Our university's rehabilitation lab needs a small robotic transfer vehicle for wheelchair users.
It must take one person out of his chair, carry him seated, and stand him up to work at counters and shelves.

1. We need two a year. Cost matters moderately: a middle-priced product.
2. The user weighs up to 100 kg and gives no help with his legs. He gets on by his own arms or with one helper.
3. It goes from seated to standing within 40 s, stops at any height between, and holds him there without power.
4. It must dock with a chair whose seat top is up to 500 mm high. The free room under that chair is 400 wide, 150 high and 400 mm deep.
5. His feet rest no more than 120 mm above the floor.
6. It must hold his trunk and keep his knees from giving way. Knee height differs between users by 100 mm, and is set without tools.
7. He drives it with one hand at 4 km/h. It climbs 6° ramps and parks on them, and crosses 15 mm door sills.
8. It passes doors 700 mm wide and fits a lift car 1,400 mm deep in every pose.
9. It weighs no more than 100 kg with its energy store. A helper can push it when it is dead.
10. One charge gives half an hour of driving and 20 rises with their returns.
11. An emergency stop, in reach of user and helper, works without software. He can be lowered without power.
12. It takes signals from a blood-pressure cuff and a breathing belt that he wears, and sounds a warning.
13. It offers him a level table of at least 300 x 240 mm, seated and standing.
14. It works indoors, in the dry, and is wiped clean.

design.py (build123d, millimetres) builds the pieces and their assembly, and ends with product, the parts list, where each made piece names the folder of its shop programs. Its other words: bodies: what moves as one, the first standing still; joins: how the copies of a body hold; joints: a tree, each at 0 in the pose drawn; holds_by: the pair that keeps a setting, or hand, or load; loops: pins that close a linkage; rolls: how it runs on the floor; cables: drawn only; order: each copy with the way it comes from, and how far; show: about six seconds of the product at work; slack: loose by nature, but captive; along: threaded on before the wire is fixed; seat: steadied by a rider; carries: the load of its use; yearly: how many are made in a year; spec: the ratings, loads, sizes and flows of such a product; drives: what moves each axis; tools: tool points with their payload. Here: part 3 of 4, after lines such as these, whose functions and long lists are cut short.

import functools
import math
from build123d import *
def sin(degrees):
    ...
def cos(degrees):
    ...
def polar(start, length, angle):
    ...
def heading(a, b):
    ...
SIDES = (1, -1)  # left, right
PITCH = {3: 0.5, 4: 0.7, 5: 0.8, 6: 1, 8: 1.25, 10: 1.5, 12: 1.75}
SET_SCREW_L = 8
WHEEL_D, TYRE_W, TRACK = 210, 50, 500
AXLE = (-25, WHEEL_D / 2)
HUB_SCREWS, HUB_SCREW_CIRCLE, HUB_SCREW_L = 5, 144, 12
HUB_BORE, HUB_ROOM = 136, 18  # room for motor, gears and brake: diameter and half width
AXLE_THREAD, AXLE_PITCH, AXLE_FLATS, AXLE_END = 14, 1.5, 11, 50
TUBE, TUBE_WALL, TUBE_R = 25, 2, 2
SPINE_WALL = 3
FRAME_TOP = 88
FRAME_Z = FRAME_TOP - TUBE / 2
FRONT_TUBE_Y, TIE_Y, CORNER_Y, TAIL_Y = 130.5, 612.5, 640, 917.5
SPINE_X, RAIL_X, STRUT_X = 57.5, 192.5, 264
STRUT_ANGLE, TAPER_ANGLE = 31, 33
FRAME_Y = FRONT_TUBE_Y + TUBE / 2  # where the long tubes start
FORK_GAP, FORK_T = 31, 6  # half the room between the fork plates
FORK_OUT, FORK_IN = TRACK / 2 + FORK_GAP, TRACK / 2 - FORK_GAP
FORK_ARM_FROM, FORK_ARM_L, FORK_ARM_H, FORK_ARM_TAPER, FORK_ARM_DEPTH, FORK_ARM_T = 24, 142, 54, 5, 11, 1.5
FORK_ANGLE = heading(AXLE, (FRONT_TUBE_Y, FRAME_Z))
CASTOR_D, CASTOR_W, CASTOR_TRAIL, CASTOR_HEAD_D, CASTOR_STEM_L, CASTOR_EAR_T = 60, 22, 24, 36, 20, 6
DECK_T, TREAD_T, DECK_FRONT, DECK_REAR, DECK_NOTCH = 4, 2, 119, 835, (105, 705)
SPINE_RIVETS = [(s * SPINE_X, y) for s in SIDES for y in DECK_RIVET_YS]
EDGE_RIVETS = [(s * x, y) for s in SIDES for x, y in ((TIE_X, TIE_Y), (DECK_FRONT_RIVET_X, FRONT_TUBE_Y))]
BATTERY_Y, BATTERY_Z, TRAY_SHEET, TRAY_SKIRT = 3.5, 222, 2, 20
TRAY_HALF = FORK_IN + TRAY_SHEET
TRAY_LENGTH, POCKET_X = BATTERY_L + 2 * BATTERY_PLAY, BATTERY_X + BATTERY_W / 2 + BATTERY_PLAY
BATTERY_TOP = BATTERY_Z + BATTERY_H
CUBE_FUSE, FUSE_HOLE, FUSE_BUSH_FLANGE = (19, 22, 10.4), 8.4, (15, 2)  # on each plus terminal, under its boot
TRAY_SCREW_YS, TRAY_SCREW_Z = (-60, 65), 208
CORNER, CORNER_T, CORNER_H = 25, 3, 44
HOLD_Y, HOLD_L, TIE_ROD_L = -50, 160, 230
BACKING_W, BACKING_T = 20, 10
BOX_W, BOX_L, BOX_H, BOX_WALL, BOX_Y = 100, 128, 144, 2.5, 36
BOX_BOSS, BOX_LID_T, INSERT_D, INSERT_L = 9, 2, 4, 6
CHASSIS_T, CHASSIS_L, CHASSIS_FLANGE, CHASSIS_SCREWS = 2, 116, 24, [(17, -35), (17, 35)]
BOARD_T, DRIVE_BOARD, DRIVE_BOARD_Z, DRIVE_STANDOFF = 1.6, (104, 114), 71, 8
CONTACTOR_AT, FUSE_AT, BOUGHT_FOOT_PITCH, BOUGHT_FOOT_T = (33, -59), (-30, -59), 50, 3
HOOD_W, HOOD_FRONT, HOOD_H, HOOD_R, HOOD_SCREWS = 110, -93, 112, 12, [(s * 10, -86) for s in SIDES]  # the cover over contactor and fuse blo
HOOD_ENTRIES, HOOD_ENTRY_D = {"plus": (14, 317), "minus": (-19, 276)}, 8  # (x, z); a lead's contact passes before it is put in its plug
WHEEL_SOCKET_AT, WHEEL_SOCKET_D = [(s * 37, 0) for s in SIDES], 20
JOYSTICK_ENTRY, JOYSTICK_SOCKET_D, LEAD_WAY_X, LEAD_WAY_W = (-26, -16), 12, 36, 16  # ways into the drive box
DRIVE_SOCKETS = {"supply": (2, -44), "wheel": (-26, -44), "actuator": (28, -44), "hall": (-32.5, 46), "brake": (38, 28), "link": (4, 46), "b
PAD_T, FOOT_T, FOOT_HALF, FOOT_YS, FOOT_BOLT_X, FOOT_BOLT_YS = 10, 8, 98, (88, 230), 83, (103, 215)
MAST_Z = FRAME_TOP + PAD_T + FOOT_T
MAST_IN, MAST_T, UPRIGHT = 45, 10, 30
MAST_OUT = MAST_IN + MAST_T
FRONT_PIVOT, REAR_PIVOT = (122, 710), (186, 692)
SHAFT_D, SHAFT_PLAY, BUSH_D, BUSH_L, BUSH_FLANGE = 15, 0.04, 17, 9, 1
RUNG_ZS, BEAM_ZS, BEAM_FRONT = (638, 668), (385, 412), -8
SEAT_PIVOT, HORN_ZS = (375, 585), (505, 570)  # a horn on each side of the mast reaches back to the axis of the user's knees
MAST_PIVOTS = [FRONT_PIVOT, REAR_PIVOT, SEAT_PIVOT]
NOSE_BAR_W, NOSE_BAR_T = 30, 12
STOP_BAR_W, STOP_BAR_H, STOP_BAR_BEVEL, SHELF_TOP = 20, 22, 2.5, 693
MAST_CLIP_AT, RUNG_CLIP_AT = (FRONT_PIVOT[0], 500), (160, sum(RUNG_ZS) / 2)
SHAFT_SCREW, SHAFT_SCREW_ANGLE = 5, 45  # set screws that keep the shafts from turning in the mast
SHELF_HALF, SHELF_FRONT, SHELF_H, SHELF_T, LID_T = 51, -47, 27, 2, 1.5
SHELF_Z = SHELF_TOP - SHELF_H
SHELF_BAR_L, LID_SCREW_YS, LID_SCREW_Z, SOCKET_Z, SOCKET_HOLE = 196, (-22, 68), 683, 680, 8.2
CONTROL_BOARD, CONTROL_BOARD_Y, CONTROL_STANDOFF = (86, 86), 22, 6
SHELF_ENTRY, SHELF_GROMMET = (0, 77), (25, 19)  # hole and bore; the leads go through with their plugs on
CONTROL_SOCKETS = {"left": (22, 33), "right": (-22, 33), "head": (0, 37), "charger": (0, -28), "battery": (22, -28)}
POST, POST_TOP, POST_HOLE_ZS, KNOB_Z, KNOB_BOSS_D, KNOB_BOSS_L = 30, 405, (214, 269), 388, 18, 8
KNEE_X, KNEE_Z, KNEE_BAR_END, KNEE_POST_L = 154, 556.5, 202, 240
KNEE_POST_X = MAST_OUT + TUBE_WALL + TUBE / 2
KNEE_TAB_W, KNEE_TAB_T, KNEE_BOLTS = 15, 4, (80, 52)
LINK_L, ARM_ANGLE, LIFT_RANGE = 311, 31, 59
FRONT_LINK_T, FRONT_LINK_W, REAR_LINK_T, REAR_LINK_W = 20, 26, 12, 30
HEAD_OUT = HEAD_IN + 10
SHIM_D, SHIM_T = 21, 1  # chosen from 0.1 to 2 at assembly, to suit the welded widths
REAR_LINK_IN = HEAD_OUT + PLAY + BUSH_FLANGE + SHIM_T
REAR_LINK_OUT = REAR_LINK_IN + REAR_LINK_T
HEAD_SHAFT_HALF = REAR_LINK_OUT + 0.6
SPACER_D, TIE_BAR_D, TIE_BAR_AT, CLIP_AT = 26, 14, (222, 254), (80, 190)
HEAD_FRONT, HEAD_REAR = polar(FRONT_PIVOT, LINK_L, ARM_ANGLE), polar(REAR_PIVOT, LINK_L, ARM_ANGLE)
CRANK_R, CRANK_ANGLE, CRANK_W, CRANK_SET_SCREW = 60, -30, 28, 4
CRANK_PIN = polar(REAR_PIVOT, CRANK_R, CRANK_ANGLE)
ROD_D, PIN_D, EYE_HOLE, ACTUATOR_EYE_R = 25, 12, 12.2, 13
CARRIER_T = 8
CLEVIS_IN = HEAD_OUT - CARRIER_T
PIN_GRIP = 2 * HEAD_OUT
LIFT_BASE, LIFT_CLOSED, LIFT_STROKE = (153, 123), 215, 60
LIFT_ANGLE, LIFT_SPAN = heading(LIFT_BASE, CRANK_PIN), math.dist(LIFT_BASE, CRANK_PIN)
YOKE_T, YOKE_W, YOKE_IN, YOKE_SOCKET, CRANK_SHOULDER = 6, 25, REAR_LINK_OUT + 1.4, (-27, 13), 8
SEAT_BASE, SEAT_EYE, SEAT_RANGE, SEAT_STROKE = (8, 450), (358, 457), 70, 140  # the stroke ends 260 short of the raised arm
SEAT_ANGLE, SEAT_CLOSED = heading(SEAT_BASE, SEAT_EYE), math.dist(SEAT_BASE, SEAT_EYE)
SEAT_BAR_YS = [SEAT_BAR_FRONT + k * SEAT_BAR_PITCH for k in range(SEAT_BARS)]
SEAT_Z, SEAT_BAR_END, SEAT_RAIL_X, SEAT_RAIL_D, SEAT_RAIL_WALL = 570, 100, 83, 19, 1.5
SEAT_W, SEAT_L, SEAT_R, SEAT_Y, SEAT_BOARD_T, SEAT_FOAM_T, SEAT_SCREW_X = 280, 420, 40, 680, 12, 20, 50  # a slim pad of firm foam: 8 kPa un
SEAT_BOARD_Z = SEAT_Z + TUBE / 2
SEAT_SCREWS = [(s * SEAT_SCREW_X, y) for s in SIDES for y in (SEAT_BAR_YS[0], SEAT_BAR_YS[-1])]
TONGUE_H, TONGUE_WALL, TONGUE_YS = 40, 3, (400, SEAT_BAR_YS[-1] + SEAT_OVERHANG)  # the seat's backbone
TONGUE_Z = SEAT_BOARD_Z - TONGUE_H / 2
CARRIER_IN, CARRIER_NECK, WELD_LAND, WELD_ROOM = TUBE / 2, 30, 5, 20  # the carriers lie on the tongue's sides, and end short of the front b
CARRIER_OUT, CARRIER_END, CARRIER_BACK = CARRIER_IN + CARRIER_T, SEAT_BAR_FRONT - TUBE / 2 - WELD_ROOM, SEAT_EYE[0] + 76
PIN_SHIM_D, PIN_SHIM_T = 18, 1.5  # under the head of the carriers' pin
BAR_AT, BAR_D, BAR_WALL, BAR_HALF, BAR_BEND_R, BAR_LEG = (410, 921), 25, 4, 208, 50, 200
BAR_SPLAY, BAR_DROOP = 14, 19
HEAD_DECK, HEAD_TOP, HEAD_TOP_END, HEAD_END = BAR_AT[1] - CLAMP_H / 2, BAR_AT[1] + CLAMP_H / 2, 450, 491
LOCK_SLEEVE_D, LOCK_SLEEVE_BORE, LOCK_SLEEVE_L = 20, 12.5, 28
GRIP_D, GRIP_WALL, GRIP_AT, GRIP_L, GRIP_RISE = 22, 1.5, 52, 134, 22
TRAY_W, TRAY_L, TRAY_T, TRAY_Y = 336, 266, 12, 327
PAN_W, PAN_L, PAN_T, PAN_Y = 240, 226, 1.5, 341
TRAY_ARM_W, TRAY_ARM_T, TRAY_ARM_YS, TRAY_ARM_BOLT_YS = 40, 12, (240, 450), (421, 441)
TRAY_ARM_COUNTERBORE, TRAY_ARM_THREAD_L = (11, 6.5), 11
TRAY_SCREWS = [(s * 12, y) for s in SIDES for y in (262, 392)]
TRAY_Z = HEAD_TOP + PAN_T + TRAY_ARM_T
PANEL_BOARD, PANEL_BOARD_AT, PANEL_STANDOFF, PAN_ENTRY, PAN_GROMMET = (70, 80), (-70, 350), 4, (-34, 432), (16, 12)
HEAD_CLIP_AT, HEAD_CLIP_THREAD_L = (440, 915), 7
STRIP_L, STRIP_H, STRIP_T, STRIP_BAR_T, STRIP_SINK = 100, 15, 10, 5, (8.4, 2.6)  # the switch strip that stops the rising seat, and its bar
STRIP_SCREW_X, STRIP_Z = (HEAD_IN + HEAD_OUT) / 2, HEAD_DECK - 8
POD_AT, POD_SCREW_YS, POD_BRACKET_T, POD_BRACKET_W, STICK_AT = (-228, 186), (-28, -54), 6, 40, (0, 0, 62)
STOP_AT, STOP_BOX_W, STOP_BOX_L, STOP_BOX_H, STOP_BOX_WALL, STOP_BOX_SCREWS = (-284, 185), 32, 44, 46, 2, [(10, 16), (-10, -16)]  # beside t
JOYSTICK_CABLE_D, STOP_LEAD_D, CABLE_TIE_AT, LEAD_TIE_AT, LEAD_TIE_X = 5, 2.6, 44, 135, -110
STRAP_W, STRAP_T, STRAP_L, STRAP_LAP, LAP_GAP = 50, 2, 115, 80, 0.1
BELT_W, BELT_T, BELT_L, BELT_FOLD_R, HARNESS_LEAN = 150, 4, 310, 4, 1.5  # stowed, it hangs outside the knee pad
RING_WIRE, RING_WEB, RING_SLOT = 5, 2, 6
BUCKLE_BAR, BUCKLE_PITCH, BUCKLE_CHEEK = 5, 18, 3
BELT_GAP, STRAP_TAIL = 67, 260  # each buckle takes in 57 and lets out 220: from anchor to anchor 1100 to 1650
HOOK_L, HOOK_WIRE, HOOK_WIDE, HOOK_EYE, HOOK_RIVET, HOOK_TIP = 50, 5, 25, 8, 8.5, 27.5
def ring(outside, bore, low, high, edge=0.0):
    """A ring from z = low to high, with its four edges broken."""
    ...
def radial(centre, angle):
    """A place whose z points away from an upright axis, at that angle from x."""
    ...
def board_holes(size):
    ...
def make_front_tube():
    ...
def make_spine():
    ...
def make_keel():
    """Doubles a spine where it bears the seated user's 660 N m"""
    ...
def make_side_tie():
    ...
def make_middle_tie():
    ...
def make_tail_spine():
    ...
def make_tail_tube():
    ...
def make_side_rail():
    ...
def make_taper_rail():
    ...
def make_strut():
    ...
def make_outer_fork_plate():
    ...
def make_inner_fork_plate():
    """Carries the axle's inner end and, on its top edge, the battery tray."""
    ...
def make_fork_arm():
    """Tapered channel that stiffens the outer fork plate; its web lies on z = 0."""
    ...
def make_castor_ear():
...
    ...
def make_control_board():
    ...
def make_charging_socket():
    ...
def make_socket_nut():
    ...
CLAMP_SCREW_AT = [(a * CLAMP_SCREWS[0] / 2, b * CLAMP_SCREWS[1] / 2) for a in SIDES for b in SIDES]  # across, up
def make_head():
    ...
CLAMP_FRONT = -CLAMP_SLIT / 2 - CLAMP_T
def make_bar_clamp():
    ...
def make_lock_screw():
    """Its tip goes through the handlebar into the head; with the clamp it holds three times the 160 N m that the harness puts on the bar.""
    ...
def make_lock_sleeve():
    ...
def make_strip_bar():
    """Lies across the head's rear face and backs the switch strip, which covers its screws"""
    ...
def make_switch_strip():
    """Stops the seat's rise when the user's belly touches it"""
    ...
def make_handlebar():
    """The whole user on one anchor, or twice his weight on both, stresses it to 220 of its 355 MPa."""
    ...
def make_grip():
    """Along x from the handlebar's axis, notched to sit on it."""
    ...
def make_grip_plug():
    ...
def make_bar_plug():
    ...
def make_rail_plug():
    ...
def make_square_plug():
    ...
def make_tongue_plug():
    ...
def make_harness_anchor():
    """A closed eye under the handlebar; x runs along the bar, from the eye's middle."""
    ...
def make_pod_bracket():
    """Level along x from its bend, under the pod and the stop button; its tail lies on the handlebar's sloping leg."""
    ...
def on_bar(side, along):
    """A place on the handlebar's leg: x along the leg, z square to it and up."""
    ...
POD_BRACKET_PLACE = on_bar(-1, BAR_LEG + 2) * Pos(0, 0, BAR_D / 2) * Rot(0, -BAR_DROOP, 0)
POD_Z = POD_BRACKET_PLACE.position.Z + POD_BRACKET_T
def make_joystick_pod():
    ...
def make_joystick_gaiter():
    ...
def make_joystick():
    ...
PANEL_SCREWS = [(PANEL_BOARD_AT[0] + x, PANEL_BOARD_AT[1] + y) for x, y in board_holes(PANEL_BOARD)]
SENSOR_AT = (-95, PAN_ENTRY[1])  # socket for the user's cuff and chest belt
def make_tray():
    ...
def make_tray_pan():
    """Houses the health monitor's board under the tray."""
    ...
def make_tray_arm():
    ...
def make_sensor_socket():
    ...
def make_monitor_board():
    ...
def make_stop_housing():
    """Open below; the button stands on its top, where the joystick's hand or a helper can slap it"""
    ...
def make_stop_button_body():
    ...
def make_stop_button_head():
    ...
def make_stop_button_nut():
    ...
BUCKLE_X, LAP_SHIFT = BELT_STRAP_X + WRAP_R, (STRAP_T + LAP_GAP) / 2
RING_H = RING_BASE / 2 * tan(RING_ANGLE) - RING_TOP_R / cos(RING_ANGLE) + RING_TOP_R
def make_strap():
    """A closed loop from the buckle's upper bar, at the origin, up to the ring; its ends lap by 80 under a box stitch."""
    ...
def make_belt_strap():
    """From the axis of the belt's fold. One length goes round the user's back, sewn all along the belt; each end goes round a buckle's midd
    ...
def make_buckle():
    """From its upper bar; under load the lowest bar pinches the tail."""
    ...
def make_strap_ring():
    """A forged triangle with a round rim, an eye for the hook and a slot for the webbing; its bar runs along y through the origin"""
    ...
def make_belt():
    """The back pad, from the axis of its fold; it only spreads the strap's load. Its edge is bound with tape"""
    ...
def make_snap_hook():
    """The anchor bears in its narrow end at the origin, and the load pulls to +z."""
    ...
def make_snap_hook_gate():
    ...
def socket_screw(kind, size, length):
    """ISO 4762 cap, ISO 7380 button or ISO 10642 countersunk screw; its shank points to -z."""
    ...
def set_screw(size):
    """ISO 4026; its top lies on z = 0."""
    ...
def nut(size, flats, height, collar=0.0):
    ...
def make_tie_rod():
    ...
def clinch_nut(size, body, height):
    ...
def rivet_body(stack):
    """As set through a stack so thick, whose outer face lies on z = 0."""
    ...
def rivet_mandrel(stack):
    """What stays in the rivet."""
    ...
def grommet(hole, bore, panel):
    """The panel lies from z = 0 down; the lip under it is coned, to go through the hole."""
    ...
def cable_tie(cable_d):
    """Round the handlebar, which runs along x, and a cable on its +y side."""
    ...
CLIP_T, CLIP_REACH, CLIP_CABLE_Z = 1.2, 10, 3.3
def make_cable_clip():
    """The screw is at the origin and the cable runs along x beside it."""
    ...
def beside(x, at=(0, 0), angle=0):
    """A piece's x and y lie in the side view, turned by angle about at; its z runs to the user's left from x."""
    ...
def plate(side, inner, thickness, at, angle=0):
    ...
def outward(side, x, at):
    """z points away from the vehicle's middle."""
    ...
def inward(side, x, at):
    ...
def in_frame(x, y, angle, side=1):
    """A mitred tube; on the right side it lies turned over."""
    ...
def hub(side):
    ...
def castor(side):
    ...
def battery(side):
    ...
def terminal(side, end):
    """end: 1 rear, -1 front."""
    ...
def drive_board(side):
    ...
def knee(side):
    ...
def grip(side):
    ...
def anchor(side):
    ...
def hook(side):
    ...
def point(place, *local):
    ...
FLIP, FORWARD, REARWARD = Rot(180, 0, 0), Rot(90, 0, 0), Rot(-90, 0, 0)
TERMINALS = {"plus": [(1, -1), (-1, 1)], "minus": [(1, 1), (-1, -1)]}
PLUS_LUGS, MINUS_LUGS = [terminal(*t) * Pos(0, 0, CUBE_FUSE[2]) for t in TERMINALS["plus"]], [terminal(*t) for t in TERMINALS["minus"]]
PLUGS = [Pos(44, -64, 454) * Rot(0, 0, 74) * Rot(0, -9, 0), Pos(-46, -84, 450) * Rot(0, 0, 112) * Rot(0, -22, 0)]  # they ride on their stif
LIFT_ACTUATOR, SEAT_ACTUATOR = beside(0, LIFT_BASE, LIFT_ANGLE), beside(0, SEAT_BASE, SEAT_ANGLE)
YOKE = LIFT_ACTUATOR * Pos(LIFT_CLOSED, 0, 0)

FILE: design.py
PIN_PLACES = [*[outward(1, x, p) for x, p in ((HEAD_OUT, LIFT_BASE), (HEAD_OUT, SEAT_BASE), (CARRIER_OUT + PIN_SHIM_T, SEAT_EYE))], YOKE * Pos(0, YOKE_BLOCK_W / 2 + PIN_WASHER_T, 0) * REARWARD]
CAP_PLACES = [outward(s, x, p) for x, p in ((MAST_OUT, FRONT_PIVOT), (MAST_OUT, REAR_PIVOT), (HEAD_SHAFT_HALF, HEAD_FRONT), (HEAD_SHAFT_HALF, HEAD_REAR), (MAST_OUT, SEAT_PIVOT)) for s in SIDES]
BUSH_PLACES = [place(s, x, p) for place, x, p in ((outward, FRONT_LINK_T / 2, FRONT_PIVOT), (outward, FRONT_LINK_T / 2, HEAD_FRONT), (outward, REAR_LINK_OUT, REAR_PIVOT),
                                                 (inward, REAR_LINK_IN, HEAD_REAR), (outward, CARRIER_OUT, SEAT_PIVOT)) for s in SIDES]
SHAFT_SCREW_PLACES = [beside(s * (MAST_IN + MAST_T / 2), p) * radial((0, 0, 0), SHAFT_SCREW_ANGLE) for p in MAST_PIVOTS for s in SIDES]
LINK_CLIPS = [beside(-REAR_LINK_OUT, REAR_PIVOT, ARM_ANGLE) * Pos(x, 0, 0) * Rot(0, 180, 0) for x in CLIP_AT]
MAST_CLIPS = [Plane((s * MAST_IN, *p), x_dir=(0, 0, -s), z_dir=(-s, 0, 0)).location for s, p in ((1, MAST_CLIP_AT), (-1, MAST_CLIP_AT), (-1, RUNG_CLIP_AT))]
HEAD_CLIP = Plane((-HEAD_OUT, *HEAD_CLIP_AT), x_dir=(0, 0, -1), z_dir=(-1, 0, 0)).location
STRIP_PLACE = Pos(0, HEAD_END, STRIP_Z) * REARWARD
CLIP_PLACES = [*LINK_CLIPS, *MAST_CLIPS, HEAD_CLIP]
CABLE_TIE = on_bar(-1, CABLE_TIE_AT) * Rot(135, 0, 0)
LEAD_TIES = [on_bar(-1, LEAD_TIE_AT) * FLIP, Pos(LEAD_TIE_X, *BAR_AT) * Rot(BAR_DROOP, 0, 0)]
WHEEL_SOCKETS = [Pos(*p, BATTERY_Z - TRAY_SHEET) * FLIP for p in WHEEL_SOCKET_AT]
JOYSTICK_SOCKET = Pos(*JOYSTICK_ENTRY, BATTERY_Z + CHASSIS_H)
RELEASES = {"lift": LIFT_ACTUATOR * LIFT_RELEASE, "seat": SEAT_ACTUATOR * SEAT_RELEASE}
CONTROL_PLACE = Pos(0, CONTROL_BOARD_Y, SHELF_Z + CONTROL_STANDOFF)
MONITOR_PLACE, SENSOR_PLACE = Pos(*PANEL_BOARD_AT, HEAD_TOP + PANEL_STANDOFF), Pos(*SENSOR_AT, HEAD_TOP) * FLIP
BOARDS = [(drive_board(1), DRIVE_BOARD), (drive_board(-1), DRIVE_BOARD), (CONTROL_PLACE, CONTROL_BOARD), (MONITOR_PLACE, PANEL_BOARD)]
SOCKET_PLACE = Pos(0, SHELF_FRONT, SOCKET_Z) * FORWARD
STOP_BOX, STOP_PLACE = Pos(*STOP_AT, POD_Z), Pos(*STOP_AT, POD_Z + STOP_BOX_H)
CLAMP_FACE = Pos(0, BAR_AT[0] + CLAMP_FRONT, BAR_AT[1]) * FORWARD
POD = Pos(*POD_AT, POD_Z)

RING_X = RING_WIRE / 2 + 0.1  # the rings lie side by side in the hook's wide end, and lean apart
RING_LEAN = math.degrees(math.asin((BUCKLE_X + LAP_SHIFT - RING_X) / RING_H))
RING_DROP = math.sqrt((HOOK_WIDE / 2 - HOOK_WIRE - RING_WIRE / 2) ** 2 - RING_X ** 2) + RING_H * cos(RING_LEAN)
HOOK_BOW = point(hook(-1), (HOOK_EYE + 2 * HOOK_WIRE - HOOK_WIDE) / 2, 0, HOOK_L - HOOK_WIRE - HOOK_WIDE / 2)
HARNESS = Pos(HOOK_BOW) * Rot(0, HARNESS_LEAN, 0) * Pos(0, 0, -RING_DROP - STRAP_L)  # between the buckles' upper bars
STRAP_PLACES = [HARNESS * Rot(0, 0, 90 - 90 * s) * Pos(BUCKLE_X, 0, 0) for s in SIDES]
BELT_PLACE = HARNESS * Pos(0, 0, -BUCKLE_PITCH - BELT_GAP - BELT_L)

if __name__ == "__main__":
    screw = functools.cache(socket_screw)
    spine, side_rail, taper_rail, strut, side_tie = make_spine(), make_side_rail(), make_taper_rail(), make_strut(), make_side_tie()
    outer_fork, inner_fork, fork_arm, castor_ear, mast_pad = make_outer_fork_plate(), make_inner_fork_plate(), make_fork_arm(), make_castor_ear(), make_mast_pad()
    castor_head, castor_fork, castor_wheel = make_castor_head(), make_castor_fork(), make_castor_wheel()
    keel, hub_axle, hub_shell, tyre, brake_lever = make_keel(), make_hub_axle(), make_hub_shell(), make_tyre(), make_brake_lever()
    wheel_socket, wheel_plug, wheel_socket_nut = make_wheel_socket(), make_wheel_plug(), nut(WHEEL_SOCKET_D, 24, 4)
    tray_corner, cell_block, plug, drive_pcb = make_tray_corner(), make_battery(), make_battery_plug(), make_drive_board()
    plus_lug, minus_lug, terminal_fuse, fuse_bush, boot = make_plus_lug(), make_minus_lug(), make_terminal_fuse(), make_fuse_bush(), make_terminal_boot()
    mast_side, lift_ear, seat_ear, knee_post, knob_boss, knob = make_mast_side(), make_lift_ear(), make_seat_ear(), make_knee_post(), make_knob_boss(), make_clamp_knob()
    mast_shaft, head_shaft, cap, bush, yoke_bush, pin = make_mast_shaft(), make_head_shaft(), make_pivot_cap(), make_pivot_bush(), make_yoke_bush(), make_actuator_pin()
    front_spacer, rear_spacer, head_spacer, seat_spacer = make_front_spacer(), make_rear_spacer(), make_head_spacer(), make_seat_spacer()
    rear_link, link_tie, yoke_bar, crank_pin, clip = make_rear_link(), make_link_tie(), make_yoke_bar(), make_crank_pin(), make_cable_clip()
    shim, shaft_screw, crank_screw, release_knob = ring(SHIM_D, SHAFT_D, 0, SHIM_T), set_screw(SHAFT_SCREW), set_screw(CRANK_SET_SCREW), make_release_knob()
    seat_carrier, seat_bar, seat_rail, tee_nut, tongue_plug = make_seat_carrier(), make_seat_bar(), make_seat_rail(), make_tee_nut(), make_tongue_plug()
    knee_slider, knee_bar, knee_tab, square_plug = make_knee_slider(), make_knee_bar(), make_knee_tab(), make_square_plug()
    knee_shell, knee_foam, knee_cover = make_knee_shell(), make_knee_foam(), make_knee_cover()
    grip_tube, grip_plug, harness_anchor, snap_hook, gate = make_grip(), make_grip_plug(), make_harness_anchor(), make_snap_hook(), make_snap_hook_gate()
    strap, strap_ring, chassis_nut, lid_nut, insert = make_strap(), make_strap_ring(), clinch_nut(4, 7.9, 2), clinch_nut(3, 6.3, 1.5), ring(7, 6, -10, 0)
    spine_rivet, spine_mandrel, edge_rivet, edge_mandrel = (part(DECK_T + wall) for wall in (SPINE_WALL, TUBE_WALL) for part in (rivet_body, rivet_mandrel))
    drive_lid, lid_insert, buckle = make_drive_lid(), ring(INSERT_D, 3, -INSERT_L, 0), make_buckle()
    lock_nut_4, lock_nut_8, lock_nut_10 = nut(4, 7, 3.2, 1.8), nut(8, 13, 6.8, 2.4), nut(10, 16, 8.4, 3)
    axle_nut, socket_nut, nut_washer = nut(AXLE_THREAD, 21, 12.8), make_socket_nut(), ring(16, 8.4, 0, NUT_WASHER_T)
    bar_plug, rail_plug, lead_tie = make_bar_plug(), make_rail_plug(), cable_tie(STOP_LEAD_D)
    drive_standoff, control_standoff, monitor_standoff = (ring(STANDOFF_D, 3, 0, length) for length in (DRIVE_STANDOFF, CONTROL_STANDOFF, PANEL_STANDOFF))
    assembly = Compound(children=[
        in_frame(-FORK_OUT, FRONT_TUBE_Y, 0) * make_front_tube(),  # Front tube-1
        *[in_frame(s * SPINE_X, FRAME_Y, 90) * spine for s in SIDES],  # Spine
        *[beside(s * SPINE_X, (FRONT_TUBE_Y - TUBE / 2, FRAME_Z - TUBE)) * keel for s in SIDES],  # Keel
        *[in_frame(RAIL_X, FRAME_Y, 90, s) * side_rail for s in SIDES],  # Side rail
        *[in_frame(RAIL_X, CORNER_Y, 90 + TAPER_ANGLE, s) * taper_rail for s in SIDES],  # Taper rail
        *[in_frame(STRUT_X, FRAME_Y, 90 + STRUT_ANGLE, s) * strut for s in SIDES],  # Strut
        *[in_frame(s * (SPINE_X + TUBE / 2), TIE_Y, 90 - 90 * s) * side_tie for s in SIDES],  # Side tie
        in_frame(TUBE / 2 - SPINE_X, TIE_Y, 0) * make_middle_tie(),  # Middle tie-1
        in_frame(0, TIE_Y + TUBE / 2, 90) * make_tail_spine(),  # Tail spine-1
        in_frame(-TUBE / 2 - SPINE_X, TAIL_Y, 0) * make_tail_tube(),  # Tail tube-1
        *[plate(s, FORK_OUT, FORK_T, AXLE) * outer_fork for s in SIDES],  # Outer fork plate
        *[plate(s, FORK_IN - FORK_T, FORK_T, AXLE) * inner_fork for s in SIDES],  # Inner fork plate
        *[beside(s * (FORK_OUT + FORK_T + FORK_ARM_DEPTH), AXLE, FORK_ANGLE) * Pos(FORK_ARM_FROM, 0, 0) * Rot(90 + 90 * s, 0, 0) * fork_arm for s in SIDES],  # Fork arm
        *[castor(s) * Rot(0, 0, -90 * s) * castor_ear for s in SIDES],  # Castor ear
        *[Pos(0, FOOT_Y, FRAME_TOP) * Rot(0, 0, 90 - 90 * s) * mast_pad for s in SIDES],  # Mast pad
        Pos(0, 0, FRAME_TOP) * make_deck(),  # Deck-1
        *[Pos(x, y, FRAME_TOP + DECK_T) * spine_rivet for x, y in SPINE_RIVETS],  # Spine rivet
        *[Pos(x, y, FRAME_TOP + DECK_T) * spine_mandrel for x, y in SPINE_RIVETS],  # Spine rivet mandrel
        *[Pos(x, y, FRAME_TOP + DECK_T) * edge_rivet for x, y in EDGE_RIVETS],  # Edge rivet
        *[Pos(x, y, FRAME_TOP + DECK_T) * edge_mandrel for x, y in EDGE_RIVETS],  # Edge rivet mandrel
        Pos(0, 0, FRAME_TOP + DECK_T) * make_tread(),  # Tread-1
        *[castor(s) * castor_head for s in SIDES],  # Castor head
        *[castor(s) * castor_fork for s in SIDES],  # Castor fork
        *[castor(s) * Pos(CASTOR_TRAIL, 0, CASTOR_AXLE_Z) * FORWARD * castor_wheel for s in SIDES],  # Castor wheel
        *[castor(s) * Pos(0, 0, CASTOR_EAR_T) * lock_nut_10 for s in SIDES],  # Castor nut

        *[hub(s) * hub_axle for s in SIDES],  # Hub axle
        *[hub(s) * hub_shell for s in SIDES],  # Hub shell
        *[hub(s) * Pos(x, y, TYRE_W / 2) * screw("ISO7380", 4, HUB_SCREW_L) for s in SIDES for x, y in HUB_SCREW_AT],  # Hub screw
        *[hub(s) * tyre for s in SIDES],  # Tyre
        *[hub(s) * Rot(0, 0, 90 * s) * brake_lever for s in SIDES],  # Brake lever
        *[hub(s) * turn * Pos(0, 0, FORK_GAP + FORK_T) * axle_nut for s in SIDES for turn in (Location(), FLIP)],  # Axle nut

        Pos(0, BATTERY_Y, BATTERY_Z) * make_battery_tray(),  # Battery tray-1
        *[Pos(a * (POCKET_X + CORNER_T), BATTERY_Y + b * (TRAY_LENGTH / 2 + CORNER_T), BATTERY_Z - TRAY_SKIRT) * Rot(0, 0, heading((a, b), (0, 0)) - 45) * tray_corner for a in SIDES for b in SIDES],  # Tray corner
        *[outward(s, TRAY_HALF, (y, TRAY_SCREW_Z)) * screw("ISO7380", 6, 8) for s in SIDES for y in TRAY_SCREW_YS],  # Battery tray screw
        *[battery(s) * cell_block for s in SIDES],  # Battery
        *[terminal(*t) * terminal_fuse for t in TERMINALS["plus"]],  # Terminal fuse
        *[place * plus_lug for place in PLUS_LUGS],  # Plus lug
        *[place * Pos(0, 0, LUG_T) * fuse_bush for place in PLUS_LUGS],  # Fuse bush
        *[place * Pos(0, 0, LUG_T + FUSE_BUSH_FLANGE[1]) * screw("ISO4762", 6, 25) for place in PLUS_LUGS],  # Fuse screw
        *[terminal(*t) * boot for t in TERMINALS["plus"]],  # Terminal boot
        *[place * minus_lug for place in MINUS_LUGS],  # Minus lug
        *[place * Pos(0, 0, LUG_T) * screw("ISO4762", 6, 12) for place in MINUS_LUGS],  # Terminal screw
        *[place * plug for place in PLUGS],  # Battery plug
        Pos(-HOLD_L / 2, HOLD_Y, BATTERY_TOP + TUBE / 2) * make_hold_down_bar(),  # Hold-down bar-1
        Pos(0, HOLD_Y, BATTERY_Z - TRAY_SHEET) * make_backing_bar(),  # Backing bar-1
        Pos(0, HOLD_Y, BATTERY_TOP + TUBE + 11.5) * make_tie_rod(),  # Tie rod-1
        *[place * lock_nut_8 for place in (Pos(0, HOLD_Y, BATTERY_Z - TRAY_SHEET - BACKING_T) * FLIP, Pos(0, HOLD_Y, BATTERY_TOP + TUBE))],  # Tie rod nut
        Pos(0, BOX_Y, BATTERY_Z) * make_drive_chassis(),  # Drive chassis-1
        *[Pos(x, y, BATTERY_Z) * place * chassis_nut for place in (Pos(0, 0, CHASSIS_T), Pos(0, 0, CHASSIS_H - CHASSIS_T) * FLIP) for x, y in CHASSIS_AT],  # Clinch nut
        *[Pos(x, y, BATTERY_Z) * place * screw("ISO7380", 4, 8) for place in (Pos(0, 0, -TRAY_SHEET) * FLIP, Pos(0, 0, BOX_H)) for x, y in CHASSIS_AT],  # Drive box screw
        *[drive_board(s) * Pos(x, y, -DRIVE_STANDOFF) * drive_standoff for s in SIDES for x, y in board_holes(DRIVE_BOARD)],  # Drive standoff
        *[drive_board(s) * drive_pcb for s in SIDES],  # Drive board
        Pos(0, BOX_Y, BATTERY_Z) * make_drive_cover(),  # Drive cover-1
        *[outward(s, BOX_W / 2, (BOX_Y + y, BATTERY_Z + z)) * lid_insert for s in SIDES for y, z in BOX_LID_SCREWS],  # Drive lid insert
        *[plate(s, BOX_W / 2, BOX_LID_T, (BOX_Y, BATTERY_Z)) * drive_lid for s in SIDES],  # Drive lid
        *[outward(s, BOX_W / 2 + BOX_LID_T, (BOX_Y + y, BATTERY_Z + z)) * screw("ISO7380", 3, 8) for s in SIDES for y, z in BOX_LID_SCREWS],  # Drive lid screw
        JOYSTICK_SOCKET * make_joystick_socket(),  # Joystick socket-1
        JOYSTICK_SOCKET * Pos(0, 0, BOX_WALL) * nut(JOYSTICK_SOCKET_D, 14, 2),  # Joystick socket nut-1
        JOYSTICK_SOCKET * make_joystick_plug(),  # Joystick plug-1
        *[place * wheel_socket for place in WHEEL_SOCKETS],  # Wheel socket
        *[Pos(*p, BATTERY_Z) * Rot(0, 0, 30) * wheel_socket_nut for p in WHEEL_SOCKET_AT],  # Wheel socket nut
        *[place * wheel_plug for place in WHEEL_SOCKETS],  # Wheel plug
        Pos(*CONTACTOR_AT, BATTERY_Z) * make_contactor(),  # Contactor-1
        Pos(*FUSE_AT, BATTERY_Z) * make_fuse_holder(),  # Fuse holder-1
        *[Pos(x, y, BATTERY_Z + BOUGHT_FOOT_T) * screw("ISO7380", 4, 12) for x, y in FOOT_SCREWS],  # Switchgear screw
        *[Pos(x, y, BATTERY_Z - TRAY_SHEET) * FLIP * lock_nut_4 for x, y in FOOT_SCREWS],  # Switchgear nut
        Pos(0, 0, BATTERY_Z) * make_switchgear_cover(),  # Switchgear cover-1
        *[Pos(*p, BATTERY_Z) * FLIP * lid_insert for p in HOOD_SCREWS],  # Switchgear cover insert
        *[Pos(*p, BATTERY_Z - TRAY_SHEET) * FLIP * screw("ISO7380", 3, 8) for p in HOOD_SCREWS],  # Switchgear cover screw

        Pos(0, 0, MAST_Z - FOOT_T) * make_mast_foot(),  # Mast foot-1
        *[Pos(x, y, MAST_Z) * screw("ISO4762", 10, 20) for x, y in FOOT_BOLTS],  # Foot bolt
        *[plate(s, MAST_IN, MAST_T, REAR_PIVOT) * mast_side for s in SIDES],  # Mast side
        Pos(0, SEAT_BASE[0], BEAM_ZS[1] - NOSE_BAR_T / 2) * make_nose_bar(),  # Nose bar-1
        Pos(0, *STOP_BAR_AT) * make_stop_bar(),  # Stop bar-1
        *[plate(s, CLEVIS_IN, CARRIER_T, LIFT_BASE) * lift_ear for s in SIDES],  # Lift ear
        *[plate(s, CLEVIS_IN, CARRIER_T, SEAT_BASE) * seat_ear for s in SIDES],  # Seat ear
        *[Plane((s * (MAST_OUT + POST / 2), REAR_PIVOT[0], MAST_Z), x_dir=(0, 0, 1), z_dir=(s, 0, 0)).location * knee_post for s in SIDES],  # Knee post
        *[outward(s, MAST_OUT + POST, (REAR_PIVOT[0], KNOB_Z)) * knob_boss for s in SIDES],  # Knob boss
        *[outward(s, KNEE_POST_X + TUBE / 2 + KNOB_STUD, (REAR_PIVOT[0], KNOB_Z)) * knob for s in SIDES],  # Clamp knob
        *[Pos(s * KNEE_POST_X, REAR_PIVOT[0], KNEE_Z - TUBE / 2) * Rot(0, 90, 0) * knee_slider for s in SIDES],  # Knee slider
        *[Pos(s * KNEE_BAR_X, REAR_PIVOT[0], KNEE_Z) * Rot(0, 0, 90 - 90 * s) * knee_bar for s in SIDES],  # Knee bar
        *[knee(s) * Pos(k * KNEE_BOLTS[0] / 2, 0, -KNEE_TAB_T) * knee_tab for s in SIDES for k in SIDES],  # Knee tab
        *[knee(s) * knee_shell for s in SIDES],  # Knee shell
        *[knee(s) * Pos(0, 0, KNEE_BED) * knee_foam for s in SIDES],  # Knee foam
        *[knee(s) * Pos(0, 0, KNEE_BED) * knee_cover for s in SIDES],  # Knee cover
        *[knee(s) * Pos(*p) * FLIP * insert for s in SIDES for p in KNEE_BOLT_AT],  # Knee insert
        *[knee(s) * Pos(*p, -KNEE_TAB_T) * FLIP * screw("ISO7380", 6, 16) for s in SIDES for p in KNEE_BOLT_AT],  # Knee screw
        *[outward(s, KNEE_BAR_END, (REAR_PIVOT[0], KNEE_Z)) * square_plug for s in SIDES],  # Square plug

        Pos(0, 0, SHELF_Z) * make_shelf(),  # Shelf-1
        Pos(-SHELF_BAR_L / 2, SHELF_FRONT + TUBE / 2, SHELF_Z - TUBE / 2) * make_shelf_bar(),  # Shelf bar-1
        *[outward(s, SHELF_HALF, p) * screw("ISO7380", 5, 12) for s in SIDES for p in SHELF_SCREW_AT],  # Shelf screw
        Pos(*SHELF_ENTRY, SHELF_Z + SHELF_T) * grommet(*SHELF_GROMMET, SHELF_T),  # Grommet-1
        *[Pos(x, y, SHELF_Z) * control_standoff for x, y in CONTROL_SCREWS],  # Control standoff
        CONTROL_PLACE * make_control_board(),  # Control board-1
        Pos(0, 0, SHELF_TOP) * make_lid(),  # Lid-1
        *[inward(s, STOP_BAR_HALF - LID_T, (y, LID_SCREW_Z)) * lid_nut for s in SIDES for y in LID_SCREW_YS],  # Lid nut
        *[outward(s, SHELF_HALF, (y, LID_SCREW_Z)) * screw("ISO7380", 3, 6) for s in SIDES for y in LID_SCREW_YS],  # Lid screw
        SOCKET_PLACE * make_charging_socket(),  # Charging socket-1
        *[place * FLIP * socket_nut for place in (SOCKET_PLACE * Pos(0, 0, -LID_T), SENSOR_PLACE * Pos(0, 0, -PAN_T))],  # Socket nut
        *[place * Pos(x, y, BOARD_T) * screw("ISO7380", 3, 5) for place, size in BOARDS for x, y in board_holes(size)],  # Board screw

        beside(-FRONT_LINK_T / 2, FRONT_PIVOT, ARM_ANGLE) * make_front_link(),  # Front link-1
        *[plate(s, REAR_LINK_IN, REAR_LINK_T, REAR_PIVOT, ARM_ANGLE) * rear_link for s in SIDES],  # Rear link
        *[beside(0, polar(REAR_PIVOT, x, ARM_ANGLE)) * link_tie for x in TIE_BAR_AT],  # Link tie
        *[place * bush for place in BUSH_PLACES],  # Pivot bush
        *[beside(0, p) * mast_shaft for p in MAST_PIVOTS],  # Mast shaft
        *[beside(0, p) * head_shaft for p in (HEAD_FRONT, HEAD_REAR)],  # Head shaft
        *[inward(s, MAST_IN, FRONT_PIVOT) * front_spacer for s in SIDES],  # Front spacer
        *[inward(s, MAST_IN, REAR_PIVOT) * rear_spacer for s in SIDES],  # Rear spacer
        *[outward(s, HEAD_OUT, HEAD_FRONT) * head_spacer for s in SIDES],  # Head spacer
        *[inward(s, MAST_IN, SEAT_PIVOT) * seat_spacer for s in SIDES],  # Seat spacer
        *[outward(s, HEAD_OUT, HEAD_REAR) * shim for s in SIDES],  # Shim
        *[place * cap for place in CAP_PLACES],  # Pivot cap
        *[place * Pos(0, 0, CAP_SEAT) * screw("ISO4762", 8, 16) for place in CAP_PLACES],  # Cap screw
        *[place * Pos(0, 0, (SHAFT_D - SHAFT_PLAY) / 2 + SET_SCREW_L) * shaft_screw for place in SHAFT_SCREW_PLACES],  # Shaft set screw
        *[place * clip for place in CLIP_PLACES],  # Cable clip
        *[place * Pos(0, 0, 2 * CLIP_T) * screw("ISO7380", 4, 8) for place in CLIP_PLACES],  # Clip screw
        LIFT_ACTUATOR * make_lift_actuator_case(),  # Lift actuator case-1
        LIFT_ACTUATOR * make_lift_actuator_rod(),  # Lift actuator rod-1
        RELEASES["lift"] * release_knob,  # Lift release knob-1
        YOKE * make_yoke_block(),  # Yoke block-1
        *[YOKE * Pos(0, 0, z) * yoke_bar for z in (YOKE_IN, -YOKE_IN - YOKE_T)],  # Yoke bar
        *[inward(s, YOKE_IN, CRANK_PIN) * yoke_bush for s in SIDES],  # Yoke bush
        *[outward(s, REAR_LINK_OUT + CRANK_SHOULDER, CRANK_PIN) * crank_pin for s in SIDES],  # Crank pin
        *[beside(s * (REAR_LINK_IN + REAR_LINK_T / 2), CRANK_PIN) * radial((0, 0, 0), CRANK_ANGLE) * Pos(0, 0, CRANK_GROOVE_D / 2 + SET_SCREW_L) * crank_screw for s in SIDES],  # Crank set screw
        *[place * pin for place in PIN_PLACES],  # Actuator pin
        PIN_PLACES[3] * FLIP * ring(24, 13, 0, PIN_WASHER_T),  # Pin washer-1
        PIN_PLACES[2] * FLIP * ring(PIN_SHIM_D, PIN_D, 0, PIN_SHIM_T),  # Pin shim-1
        *[place * Pos(0, 0, -PIN_GRIP) * FLIP * nut_washer for place in PIN_PLACES],  # Nut washer
        *[place * Pos(0, 0, -PIN_GRIP - NUT_WASHER_T) * FLIP * lock_nut_8 for place in PIN_PLACES],  # Pin nut

        SEAT_ACTUATOR * make_seat_actuator_case(),  # Seat actuator case-1
        SEAT_ACTUATOR * make_seat_actuator_tube(),  # Seat actuator tube-1
        SEAT_ACTUATOR * make_seat_actuator_rod(),  # Seat actuator rod-1
        RELEASES["seat"] * release_knob,  # Seat release knob-1

        *[plate(s, CARRIER_IN, CARRIER_T, SEAT_PIVOT) * seat_carrier for s in SIDES],  # Seat carrier
        beside(0, (TONGUE_YS[0], TONGUE_Z)) * make_seat_tongue(),  # Seat tongue-1
        *[Pos(0, y, TONGUE_Z) * way * tongue_plug for y, way in zip(TONGUE_YS, (FORWARD, REARWARD))],  # Tongue plug
        *[Pos(s * TUBE / 2, y, SEAT_Z) * Rot(0, 0, 90 - 90 * s) * seat_bar for s in SIDES for y in SEAT_BAR_YS],  # Seat bar
        *[Pos(s * SEAT_RAIL_X, SEAT_RAIL_YS[0], SEAT_Z) * REARWARD * seat_rail for s in SIDES],  # Seat rail
        *[Pos(s * SEAT_RAIL_X, y, SEAT_Z) * way * rail_plug for s in SIDES for y, way in zip(SEAT_RAIL_YS, (FORWARD, REARWARD))],  # Rail plug
        Pos(0, SEAT_Y, SEAT_BOARD_Z) * make_seat_board(),  # Seat board-1
        Pos(0, SEAT_Y, SEAT_BOARD_Z + SEAT_BOARD_T) * make_seat_foam(),  # Seat foam-1
        Pos(0, SEAT_Y, SEAT_BOARD_Z) * make_seat_cover(),  # Seat cover-1
        *[Pos(x, y, SEAT_BOARD_Z + SEAT_BOARD_T - TEE_NUT_T) * tee_nut for x, y in SEAT_SCREWS],  # Tee nut
        *[Pos(x, y, SEAT_BOARD_Z - TUBE_WALL) * FLIP * screw("ISO7380", 6, 12) for x, y in SEAT_SCREWS],  # Seat screw

        beside(0, BAR_AT) * make_head(),  # Head-1
        STRIP_PLACE * make_strip_bar(),  # Strip bar-1
        *[STRIP_PLACE * Pos(s * STRIP_SCREW_X, 0, STRIP_BAR_T - STRIP_SINK[1]) * screw("ISO7380", 4, 8) for s in SIDES],  # Strip screw
        STRIP_PLACE * Pos(0, 0, STRIP_BAR_T) * make_switch_strip(),  # Switch strip-1
        beside(0, BAR_AT) * make_bar_clamp(),  # Bar clamp-1
        *[CLAMP_FACE * Pos(*p) * screw("ISO4762", 6, 35) for p in CLAMP_SCREW_AT],  # Clamp screw
        CLAMP_FACE * make_lock_sleeve(),  # Lock sleeve-1
        CLAMP_FACE * Pos(0, 0, LOCK_SLEEVE_L) * make_lock_screw(),  # Lock screw-1
        Pos(0, *BAR_AT) * make_handlebar(),  # Handlebar-1
        *[grip(s) * grip_tube for s in SIDES],  # Grip
        *[grip(s) * Pos(GRIP_L, 0, 0) * Rot(0, 90, 0) * grip_plug for s in SIDES],  # Grip plug
        *[on_bar(s, BAR_LEG) * Rot(0, 90, 0) * bar_plug for s in SIDES],  # Bar plug
        *[anchor(s) * FORWARD * harness_anchor for s in SIDES],  # Harness anchor
        POD_BRACKET_PLACE * make_pod_bracket(),  # Pod bracket-1
        POD * make_joystick_pod(),  # Joystick pod-1
        POD * Pos(STICK_AT) * make_joystick_gaiter(),  # Joystick gaiter-1
        POD * Pos(STICK_AT) * make_joystick(),  # Joystick-1
        *[POD * Pos(0, y, -POD_BRACKET_T) * FLIP * screw("ISO7380", 5, 16) for y in POD_SCREW_YS],  # Pod screw
        CABLE_TIE * cable_tie(JOYSTICK_CABLE_D),  # Cable tie-1
        *[place * lead_tie for place in LEAD_TIES],  # Lead tie
        STOP_BOX * make_stop_housing(),  # Stop housing-1
        *[STOP_BOX * Pos(*p) * FLIP * lid_insert for p in STOP_BOX_SCREWS],  # Stop housing insert
        *[STOP_BOX * Pos(*p, -POD_BRACKET_T) * FLIP * screw("ISO7380", 3, 12) for p in STOP_BOX_SCREWS],  # Stop housing screw
        STOP_PLACE * make_stop_button_body(),  # Stop button body-1
        STOP_PLACE * make_stop_button_head(),  # Stop button head-1
        STOP_PLACE * Pos(0, 0, -STOP_BOX_WALL) * FLIP * make_stop_button_nut(),  # Stop button nut-1
        Pos(0, PAN_Y, HEAD_TOP) * make_tray_pan(),  # Tray pan-1
        *[Pos(x, y, HEAD_TOP) * monitor_standoff for x, y in PANEL_SCREWS],  # Monitor standoff
        MONITOR_PLACE * make_monitor_board(),  # Monitor board-1
        Pos(*PAN_ENTRY, HEAD_TOP + PAN_T) * grommet(*PAN_GROMMET, PAN_T),  # Pan grommet-1
        SENSOR_PLACE * make_sensor_socket(),  # Sensor socket-1
        Pos(0, TRAY_ARM_YS[0], HEAD_TOP + PAN_T) * make_tray_arm(),  # Tray arm-1
        *[Pos(0, y, TRAY_Z - TRAY_ARM_COUNTERBORE[1]) * screw("ISO4762", 6, 16) for y in TRAY_ARM_BOLT_YS],  # Tray arm screw
        Pos(0, TRAY_Y, TRAY_Z) * make_tray(),  # Tray-1
        *[Pos(x, y, TRAY_Z + TRAY_T) * screw("ISO10642", 5, 20) for x, y in TRAY_SCREWS],  # Tray screw
        *[hook(s) * snap_hook for s in SIDES],  # Snap hook
        *[hook(s) * gate for s in SIDES],  # Snap hook gate
        *[place * strap for place in STRAP_PLACES],  # Strap
        *[place * Pos(LAP_SHIFT, 0, STRAP_L) * Rot(0, -RING_LEAN, 0) * strap_ring for place in STRAP_PLACES],  # Strap ring
        *[place * Plane.YZ.location * buckle for place in STRAP_PLACES],  # Buckle
        BELT_PLACE * make_belt_strap(),  # Belt strap-1
        BELT_PLACE * make_belt(),  # Belt-1
    ])


# The product

STAINLESS, ALUMINIUM, SHEET_ALUMINIUM = "stainless steel 304", "aluminium 6061-T6", "aluminium 5052-H32"
ALLOY_STEEL = "alloy steel 42CrMo4"  # bar as bought, quenched and tempered
ACTUATOR_FITTINGS = "self-locking worm and lead screw, potentiometer, end switch wired out, damped emergency lowering by a pull knob"
LIFT_UNIT = f"electric linear actuator 24 V 6 A, 8000 N, 5 mm/s, stroke {LIFT_STROKE}, {ACTUATOR_FITTINGS}"
SEAT_UNIT = f"electric linear actuator 24 V 9 A, 6000 N, 12 mm/s, stroke {SEAT_STROKE}, {ACTUATOR_FITTINGS}"
# The pair pull 380 N, and 860 at the peak; 6 degrees of slope ask 220. Their brakes hold the laden vehicle on that slope at any heading, and stop it at no more than 0.26 g
HUB_UNIT = "8 inch geared wheelchair hub motor with solid tyre, 24 V 11 A, 20 N m, 45 N m at 24 A, Hall sensors, spring-applied brake 25 N m 0.5 A with release lever and lever switch"
CASTOR_UNIT = "swivel castor 60 x 22, stem M10 x 20, 70 kg"
POD_UNIT = "wheelchair joystick module 24 V with keypad, RS-485"
STOP_UNIT = "miniature latching emergency stop switch for a 16 mm hole, 2 NC, 24 V 2 A"
HOOK_UNIT = "snap hook DIN 5299 C 50 x 5, stainless steel, 100 kg"  # each bears 500 N and breaks at 3900; the user never hangs free, his feet stay on the deck
RIVET_UNITS = {"Spine rivet": "blind rivet 4.8 x 12, countersunk, aluminium, grip 6 to 8", "Edge rivet": "countersunk aluminium blind rivet 4.8 x 12, as set in 6 mm"}


def made(material, finish, *names, **more):
    return {name: {"folder": name.lower().replace(" ", "_").replace("-", "_"), "material": material, "finish": finish, **more} for name in names}


def standard(size, *names, **more):
    return {name: {"bought": size, **more} for name in names}


def unit(name, material, finish, grams, *threads, **more):
    return {"bought": name, "material": material, "finish": finish, "grams": grams, **({"threads": list(threads)} if threads else {}), **more}


def thread(male, size, start, end, pitch=None):
    return {"male": male, "d": size, "pitch": pitch or PITCH[size], "from": list(start), "to": list(end)}


def copies(name, *numbers):
    return [f"{name}-{n}" for n in numbers]


def every(name, count):
    return copies(name, *range(1, count + 1))


def one(*names):
    return [f"{name}-1" for name in names]


def both(*names):
    return [copy for name in names for copy in every(name, 2)]


def share(name, each, k):
    """The k-th set of so many copies."""
    return copies(name, *range((k - 1) * each + 1, k * each + 1))


def joined(how, base, *others):
    return [[other, base, how] for other in others]


def put(items, way=None, travel=60, **more):
    return {"put": [items] if isinstance(items, str) else items, **({"from": list(way), "travel": travel} if way else {}), **more}


def group(name, *steps):
    return {"group": name, "steps": list(steps)}


def hinge(name, on, moves, at, **more):
    return {"name": name, "type": "hinge", "on": on, "moves": moves, "at": list(at), "axis": [1, 0, 0], **more}


def slide(name, on, moves, at, axis, travel, **more):
    return {"name": name, "type": "slide", "on": on, "moves": moves, "at": list(at), "axis": list(axis), "range": [0, travel], **more}


ABOVE, BELOW, AHEAD, BEHIND, LEFT, RIGHT = (0, 0, 1), (0, 0, -1), (0, -1, 0), (0, 1, 0), (1, 0, 0), (-1, 0, 0)
EACH_SIDE = ((1, 1, "left"), (2, -1, "right"))
RIVETS = [[f"{name}-{k + 1}", f"{name} mandrel-{k + 1}"] for name, row in zip(RIVET_UNITS, (SPINE_RIVETS, EDGE_RIVETS)) for k in range(len(row))]
ALONG_LIFT, ALONG_SEAT = (0, cos(LIFT_ANGLE), sin(LIFT_ANGLE)), (0, cos(SEAT_ANGLE), sin(SEAT_ANGLE))


def way_of(place, *local):
    return tuple(Vector(point(place, *local)) - place.position)


def from_each_side(name, travel=60, each=1, first=0, inside=False):
    return [put(share(name, each, first + k), (-s if inside else s, 0, 0), travel) for k, s, _ in EACH_SIDE]


def wheel_steps(k, s):
    """The motor comes with its cover screws in, and with the inner nut on its lead."""
    out, inner = (s, 0, 0), (-s, 0, 0)
    return [group(f"wheel {k}", put([f"{name}-{k}" for name in ("Hub axle", "Hub shell", "Tyre", "Brake lever")]), put(share("Hub screw", HUB_SCREWS, k), out, 20)),
            put(f"@wheel {k}", BELOW, 230), put(f"Axle nut-{2 * k - 1}", out, 25), put(f"Axle nut-{2 * k}", inner, 25), put(f"Wheel plug-{k}", BELOW, 20)]


def knee_steps(k, s):
    return [
        group(f"knee bracket {k}", put(f"Knee bar-{k}"), put(f"Knee slider-{k}", BELOW), put(share("Knee tab", 2, k), BEHIND, 20)),
        group(f"knee pad {k}", put(f"Knee shell-{k}"), put(share("Knee insert", 4, k), AHEAD, 20), put(f"Knee foam-{k}", BEHIND), put(f"Knee cover-{k}", BEHIND, 70)),
        group(f"knee rest {k}", put(f"@knee bracket {k}"), put(f"Square plug-{k}", (s, 0, 0), 20), put(f"@knee pad {k}", BEHIND, 30), put(share("Knee screw", 4, k), AHEAD, 25)),
        put(f"@knee rest {k}", path=[[0, 0, 103], [s * 200, 0, 0]]), put(f"Clamp knob-{k}", (s, 0, 0), 25)]


def cap_steps(pivot):
    """pivot: 0 to 4; front and rear on the mast, front and rear on the head, and the seat's."""
    return [*from_each_side("Pivot cap", 20, first=2 * pivot), *from_each_side("Cap screw", 30, first=2 * pivot)]


def pin_steps(k, way=LEFT):
    return [put(f"Actuator pin-{k}", way, 70), *[put(f"{name}-{k}", [-v for v in way], 20) for name in ("Nut washer", "Pin nut")]]


def stop_at(body, place, local=(0, 0, 0), way=(0, 0, 1)):
    """A point of a cable and its direction, both given in a place's own axes."""
    return body, point(place, *local), way_of(place, *way)


def cable(d, finish, *route):
    """route: (body, point, direction), or a bare point, which lies on the frame, or on the head after a point there, and takes its direction from its neighbours."""
    places = [Vector(stop[1] if isinstance(stop[0], str) else stop) for stop in route]
    through = []
    for k, stop in enumerate(route):
        if not isinstance(stop[0], str):
            stop = "head" if through[-1][0] == "head" else "frame", stop, (places[k] - places[k - 1]).normalized() + (places[k + 1] - places[k]).normalized()
        through.append([stop[0], [round(v, 1) for v in places[k]], [round(v, 3) for v in Vector(stop[2]).normalized()]])
    return {"d": d, "finish": finish, "through": through}


def lug_end(lug):
    return stop_at("frame", lug, (LUG_REACH, 0, LUG_H))


def hood_entry(name):
    x, z = HOOD_ENTRIES[name]
    return "frame", (x, HOOD_FRONT + BOX_WALL / 2, z), BEHIND


def pole(k, end, row, leaving=False):
    """end: 1 rear, -1 front; row: 1 upper, -1 lower."""
    return stop_at(f"{EACH_SIDE[k][2]} plug", PLUGS[k], (end * (PLUG_L - 4), 0, row * PLUG_POLES / 2), (end if leaving else -end, 0, 0))


def drive_socket(side, name, dx=0, way=BELOW):
    x, y = DRIVE_SOCKETS[name]
    return stop_at("frame", drive_board(side), (x + dx, y, BOARD_T + 6), way)


def edge_socket(body, board, at, way):
    return stop_at(body, board, (*at, BOARD_T + 2.5), way)


def clipped(body, clip, way):
    return stop_at(body, clip, (0, CLIP_REACH, CLIP_CABLE_Z), way)


def tied(tie, d, way):
    return stop_at("head", tie, (0, (BAR_D + d) / 2, 0), way)


def through_shelf(dx, dy, way=BELOW):
    return "frame", (SHELF_ENTRY[0] + dx, SHELF_ENTRY[1] + dy, SHELF_Z + 1), way


def wheel_leads(k, side):
    """The motor's lead to its plug, and the harness from the socket to a drive board."""
    socket = WHEEL_SOCKETS[k - 1]
    back = lambda dx, dy: stop_at("frame", socket, (side * dx, dy, -WHEEL_SOCKET_BACK), BELOW)
    towards = lambda name, up: (side * 40, 0.6 * drive_socket(side, name)[1][1], drive_socket(side, name)[1][2] - up)
    return [cable(7, BLACK, stop_at("frame", hub(side), (0, 0, -HUB_ROOM - 2), BELOW), stop_at("frame", hub(side), (0, 0, -AXLE_END - 4), BELOW),
                  ("frame", (side * 90, -10, 100), (-side, 0.2, 0)), stop_at("frame", socket, (0, 0, WHEEL_PLUG_END), BELOW)),
            cable(5, BLACK, back(-2, 0), *([] if side > 0 else [towards("wheel", -12)]), drive_socket(side, "wheel")),
            cable(3, BLACK, back(4, -2), towards("hall", 25), drive_socket(side, "hall")), cable(2.5, BLACK, back(4, 2), towards("brake", 25), drive_socket(side, "brake"))]


def loom(k, side, name):
    """From the control board, down inside the mast, to a drive board."""
    return cable(4, BLACK, edge_socket("frame", CONTROL_PLACE, CONTROL_SOCKETS[name], BEHIND), through_shelf(side * 5, -3, (-side * 0.3, 0.1, -1)), ("frame", (side * 40, 112, 600), BELOW),
                 clipped("frame", MAST_CLIPS[k - 1], (side, 0, 0)), ("frame", (side * 40, 118, 365), BELOW), lead_way(side * LEAD_WAY_X, 343, False), drive_socket(side, "bus"))


def lead_way(x, z, front=True):
    return "frame", (x, BOX_Y + (-BOX_L if front else BOX_L) / 2, z), BEHIND if front else AHEAD


RED, BLACK, PALE = "red plastic", "black rubber", "#d9d9d2 plastic"
FUSE_TOP, STUD_TOP = Pos(*FUSE_AT, BATTERY_Z + 24), Pos(*CONTACTOR_AT, BATTERY_Z + 66)
MINUS_STUD, BLADE_IN, BLADE_OUT = (7, -8, 0), (-7, 12, 0), (7, 12, 0)

# Rails
#   Battery 24 V: two 12 V 40 Ah blocks, each through its own 50 A plug; 6 mm2 leads. A 40 A fuse sits on each block's plus terminal, under a boot, so no live metal lies ahead of a fuse.
#   The series link is one sleeved lead from plug to plug. Only the pack's two ends go to studs, and these lie under the switchgear's cover.
#   Drive 24 V, 48 A for seconds: the contactor, and 4 mm2 leads to each drive board, which precharges, clamps and measures it. The wheels and the actuators never run together.
#   Logic 24 V, 1.5 A: the 5 A fuse, the battery lead, a 2 A fuse and the main switch on the control board, and the looms. The pod's key turns it on; the FPGA lets go at the key, when idle or at 21 V.
#   Charger, 4 A: the charging socket, a 5 A fuse on the control board, and the battery lead. Its third pole, which the charger's plug grounds, holds the contactor open.
#   5 V: a 1 A step-down module on each drive board, a linear regulator on the monitor board. 3.3 V, 0.3 A: a step-down module on the control board, for the FPGA.
# Loads
#   Wheel motors, 24 A at the peak: three half bridges on that side's drive board; 3 x 2.5 mm2 in the motor's lead, through the M23 connector. 1 km/h at most while the arm is raised.
#   Their Hall sensors: that board's hall socket, five cores of the same lead. Brakes, 0.5 A: a 1 A fuse and two switches in series on that board, two cores of the same lead.
#   Their release levers: a switch in each motor is closed while its brake is engaged; one more core of the lead, to the hall socket. With either lever up, or a core broken,
#   gates on both boards stop every bridge without software: the vehicle neither drives nor lifts, and the buzzer sounds.
#   Lift actuator, 6 A, and seat actuator, 9 A: a 10 A fuse and two half bridges on the left and on the right drive board; 2 x 1 mm2, with cores for the potentiometer and the end switch.
#   Guard lead: it takes each lever's switch and each end switch to a gate on the other board, so that, whatever the software does, the seat rises only with the arm right up, and the arm sinks only with the seat right down.
#   Switch strip on the head: its loop runs by the monitor board, the head cable and the right loom to a gate on the right drive board. A press or a broken core stops the seat's rise without software; it can still sink.
#   Joystick module: logic rail, RS-485 and the wake line, from the right drive board's link socket through the GX12 connector.
#   Blood pressure cuff with its pump and valve, 0.3 A, and breathing belt, which the user wears: the socket under the tray; a 0.5 A fuse, two switches and the amplifiers on the monitor board,
#   which hangs on the head cable behind a 1 A fuse.
#   Contactor coil, 0.2 A: logic rail, head cable, both contacts of the stop button, left loom and link socket, and back to a switch on the control board.
#   The stop button thus opens the contactor, gates off every bridge, should the contactor have welded, and opens one switch of each brake; none of this needs software.
CABLES = [
    cable(6, RED, lug_end(PLUS_LUGS[0]), (98, -62, 438), (110, -12, 438), (80, 6, 446), pole(0, 1, -1)),
    cable(6, BLACK, lug_end(MINUS_LUGS[0]), (84, 62, 440), pole(0, 1, 1)),
    cable(6, RED, lug_end(PLUS_LUGS[1]), (-92, 62, 456), (-84, 4, 486), pole(1, 1, 1)),
    cable(6, BLACK, lug_end(MINUS_LUGS[1]), (-104, -62, 430), (-114, -26, 446), (-92, -2, 468), pole(1, 1, -1)),
    cable(9, BLACK, pole(1, -1, -1, True), (-28, -140, 408), (-4, -154, 358), (36, -162, 356), (56, -162, 398), pole(0, -1, -1)),
    cable(6, RED, pole(1, -1, 1, True), (-14, -160, 420), (6, -140, 390), (16, -124, 344), hood_entry("plus"), stop_at("frame", STUD_TOP, (-9, 0, 0), BELOW)),
    cable(6, BLACK, pole(0, -1, 1, True), (20, -136, 428), (6, -118, 382), (-10, -124, 310), hood_entry("minus"), stop_at("frame", FUSE_TOP, MINUS_STUD, BELOW)),
    cable(5, RED, stop_at("frame", STUD_TOP, (9, 0, 0)), (41, -52, 302), lead_way(LEAD_WAY_X + 3, 304), (38, 16, 272), drive_socket(1, "supply", -3)),
    cable(5, RED, stop_at("frame", STUD_TOP, (9, 0, 0)), (28, -72, 322), (-16, -72, 324), lead_way(-LEAD_WAY_X, 314), (-38, 16, 272), drive_socket(-1, "supply", -3)),
    cable(5, BLACK, stop_at("frame", FUSE_TOP, MINUS_STUD), (-28, -60, 286), lead_way(-LEAD_WAY_X, 298), (-42, 12, 264), drive_socket(-1, "supply", 3)),
    cable(5, BLACK, stop_at("frame", FUSE_TOP, MINUS_STUD), (-12, -68, 296), (18, -62, 318), lead_way(LEAD_WAY_X + 3, 314), (45, 12, 300), (42, 24, 270), drive_socket(1, "supply", 3)),
    cable(3, BLACK, stop_at("frame", STUD_TOP, (0, 12, -10)), lead_way(LEAD_WAY_X - 4, 297), (34, 22, 330), drive_socket(1, "link", 3)),
    cable(3, RED, stop_at("frame", STUD_TOP, (-9, 0, 0)), (10, -62, 304), (-22, -58, 290), stop_at("frame", FUSE_TOP, BLADE_IN, BELOW)),
    cable(4, BLACK, stop_at("frame", FUSE_TOP, BLADE_OUT), (-16, -40, 296), (16, -42, 322), lead_way(LEAD_WAY_X - 2, 322), (42, 40, 326), ("frame", (LEAD_WAY_X + 3, BOX_Y + BOX_L / 2, 333), BEHIND),
          ("frame", (39, 128, 370), ABOVE), ("frame", (39, 122, 590), ABOVE), through_shelf(3, 4, ABOVE), (10, 54, SHELF_Z + 21), ("frame", (-2, -12, SHELF_Z + 21), AHEAD),
          ("frame", (10, -38, SHELF_Z + 17), LEFT), edge_socket("frame", CONTROL_PLACE, CONTROL_SOCKETS["battery"], BEHIND)),
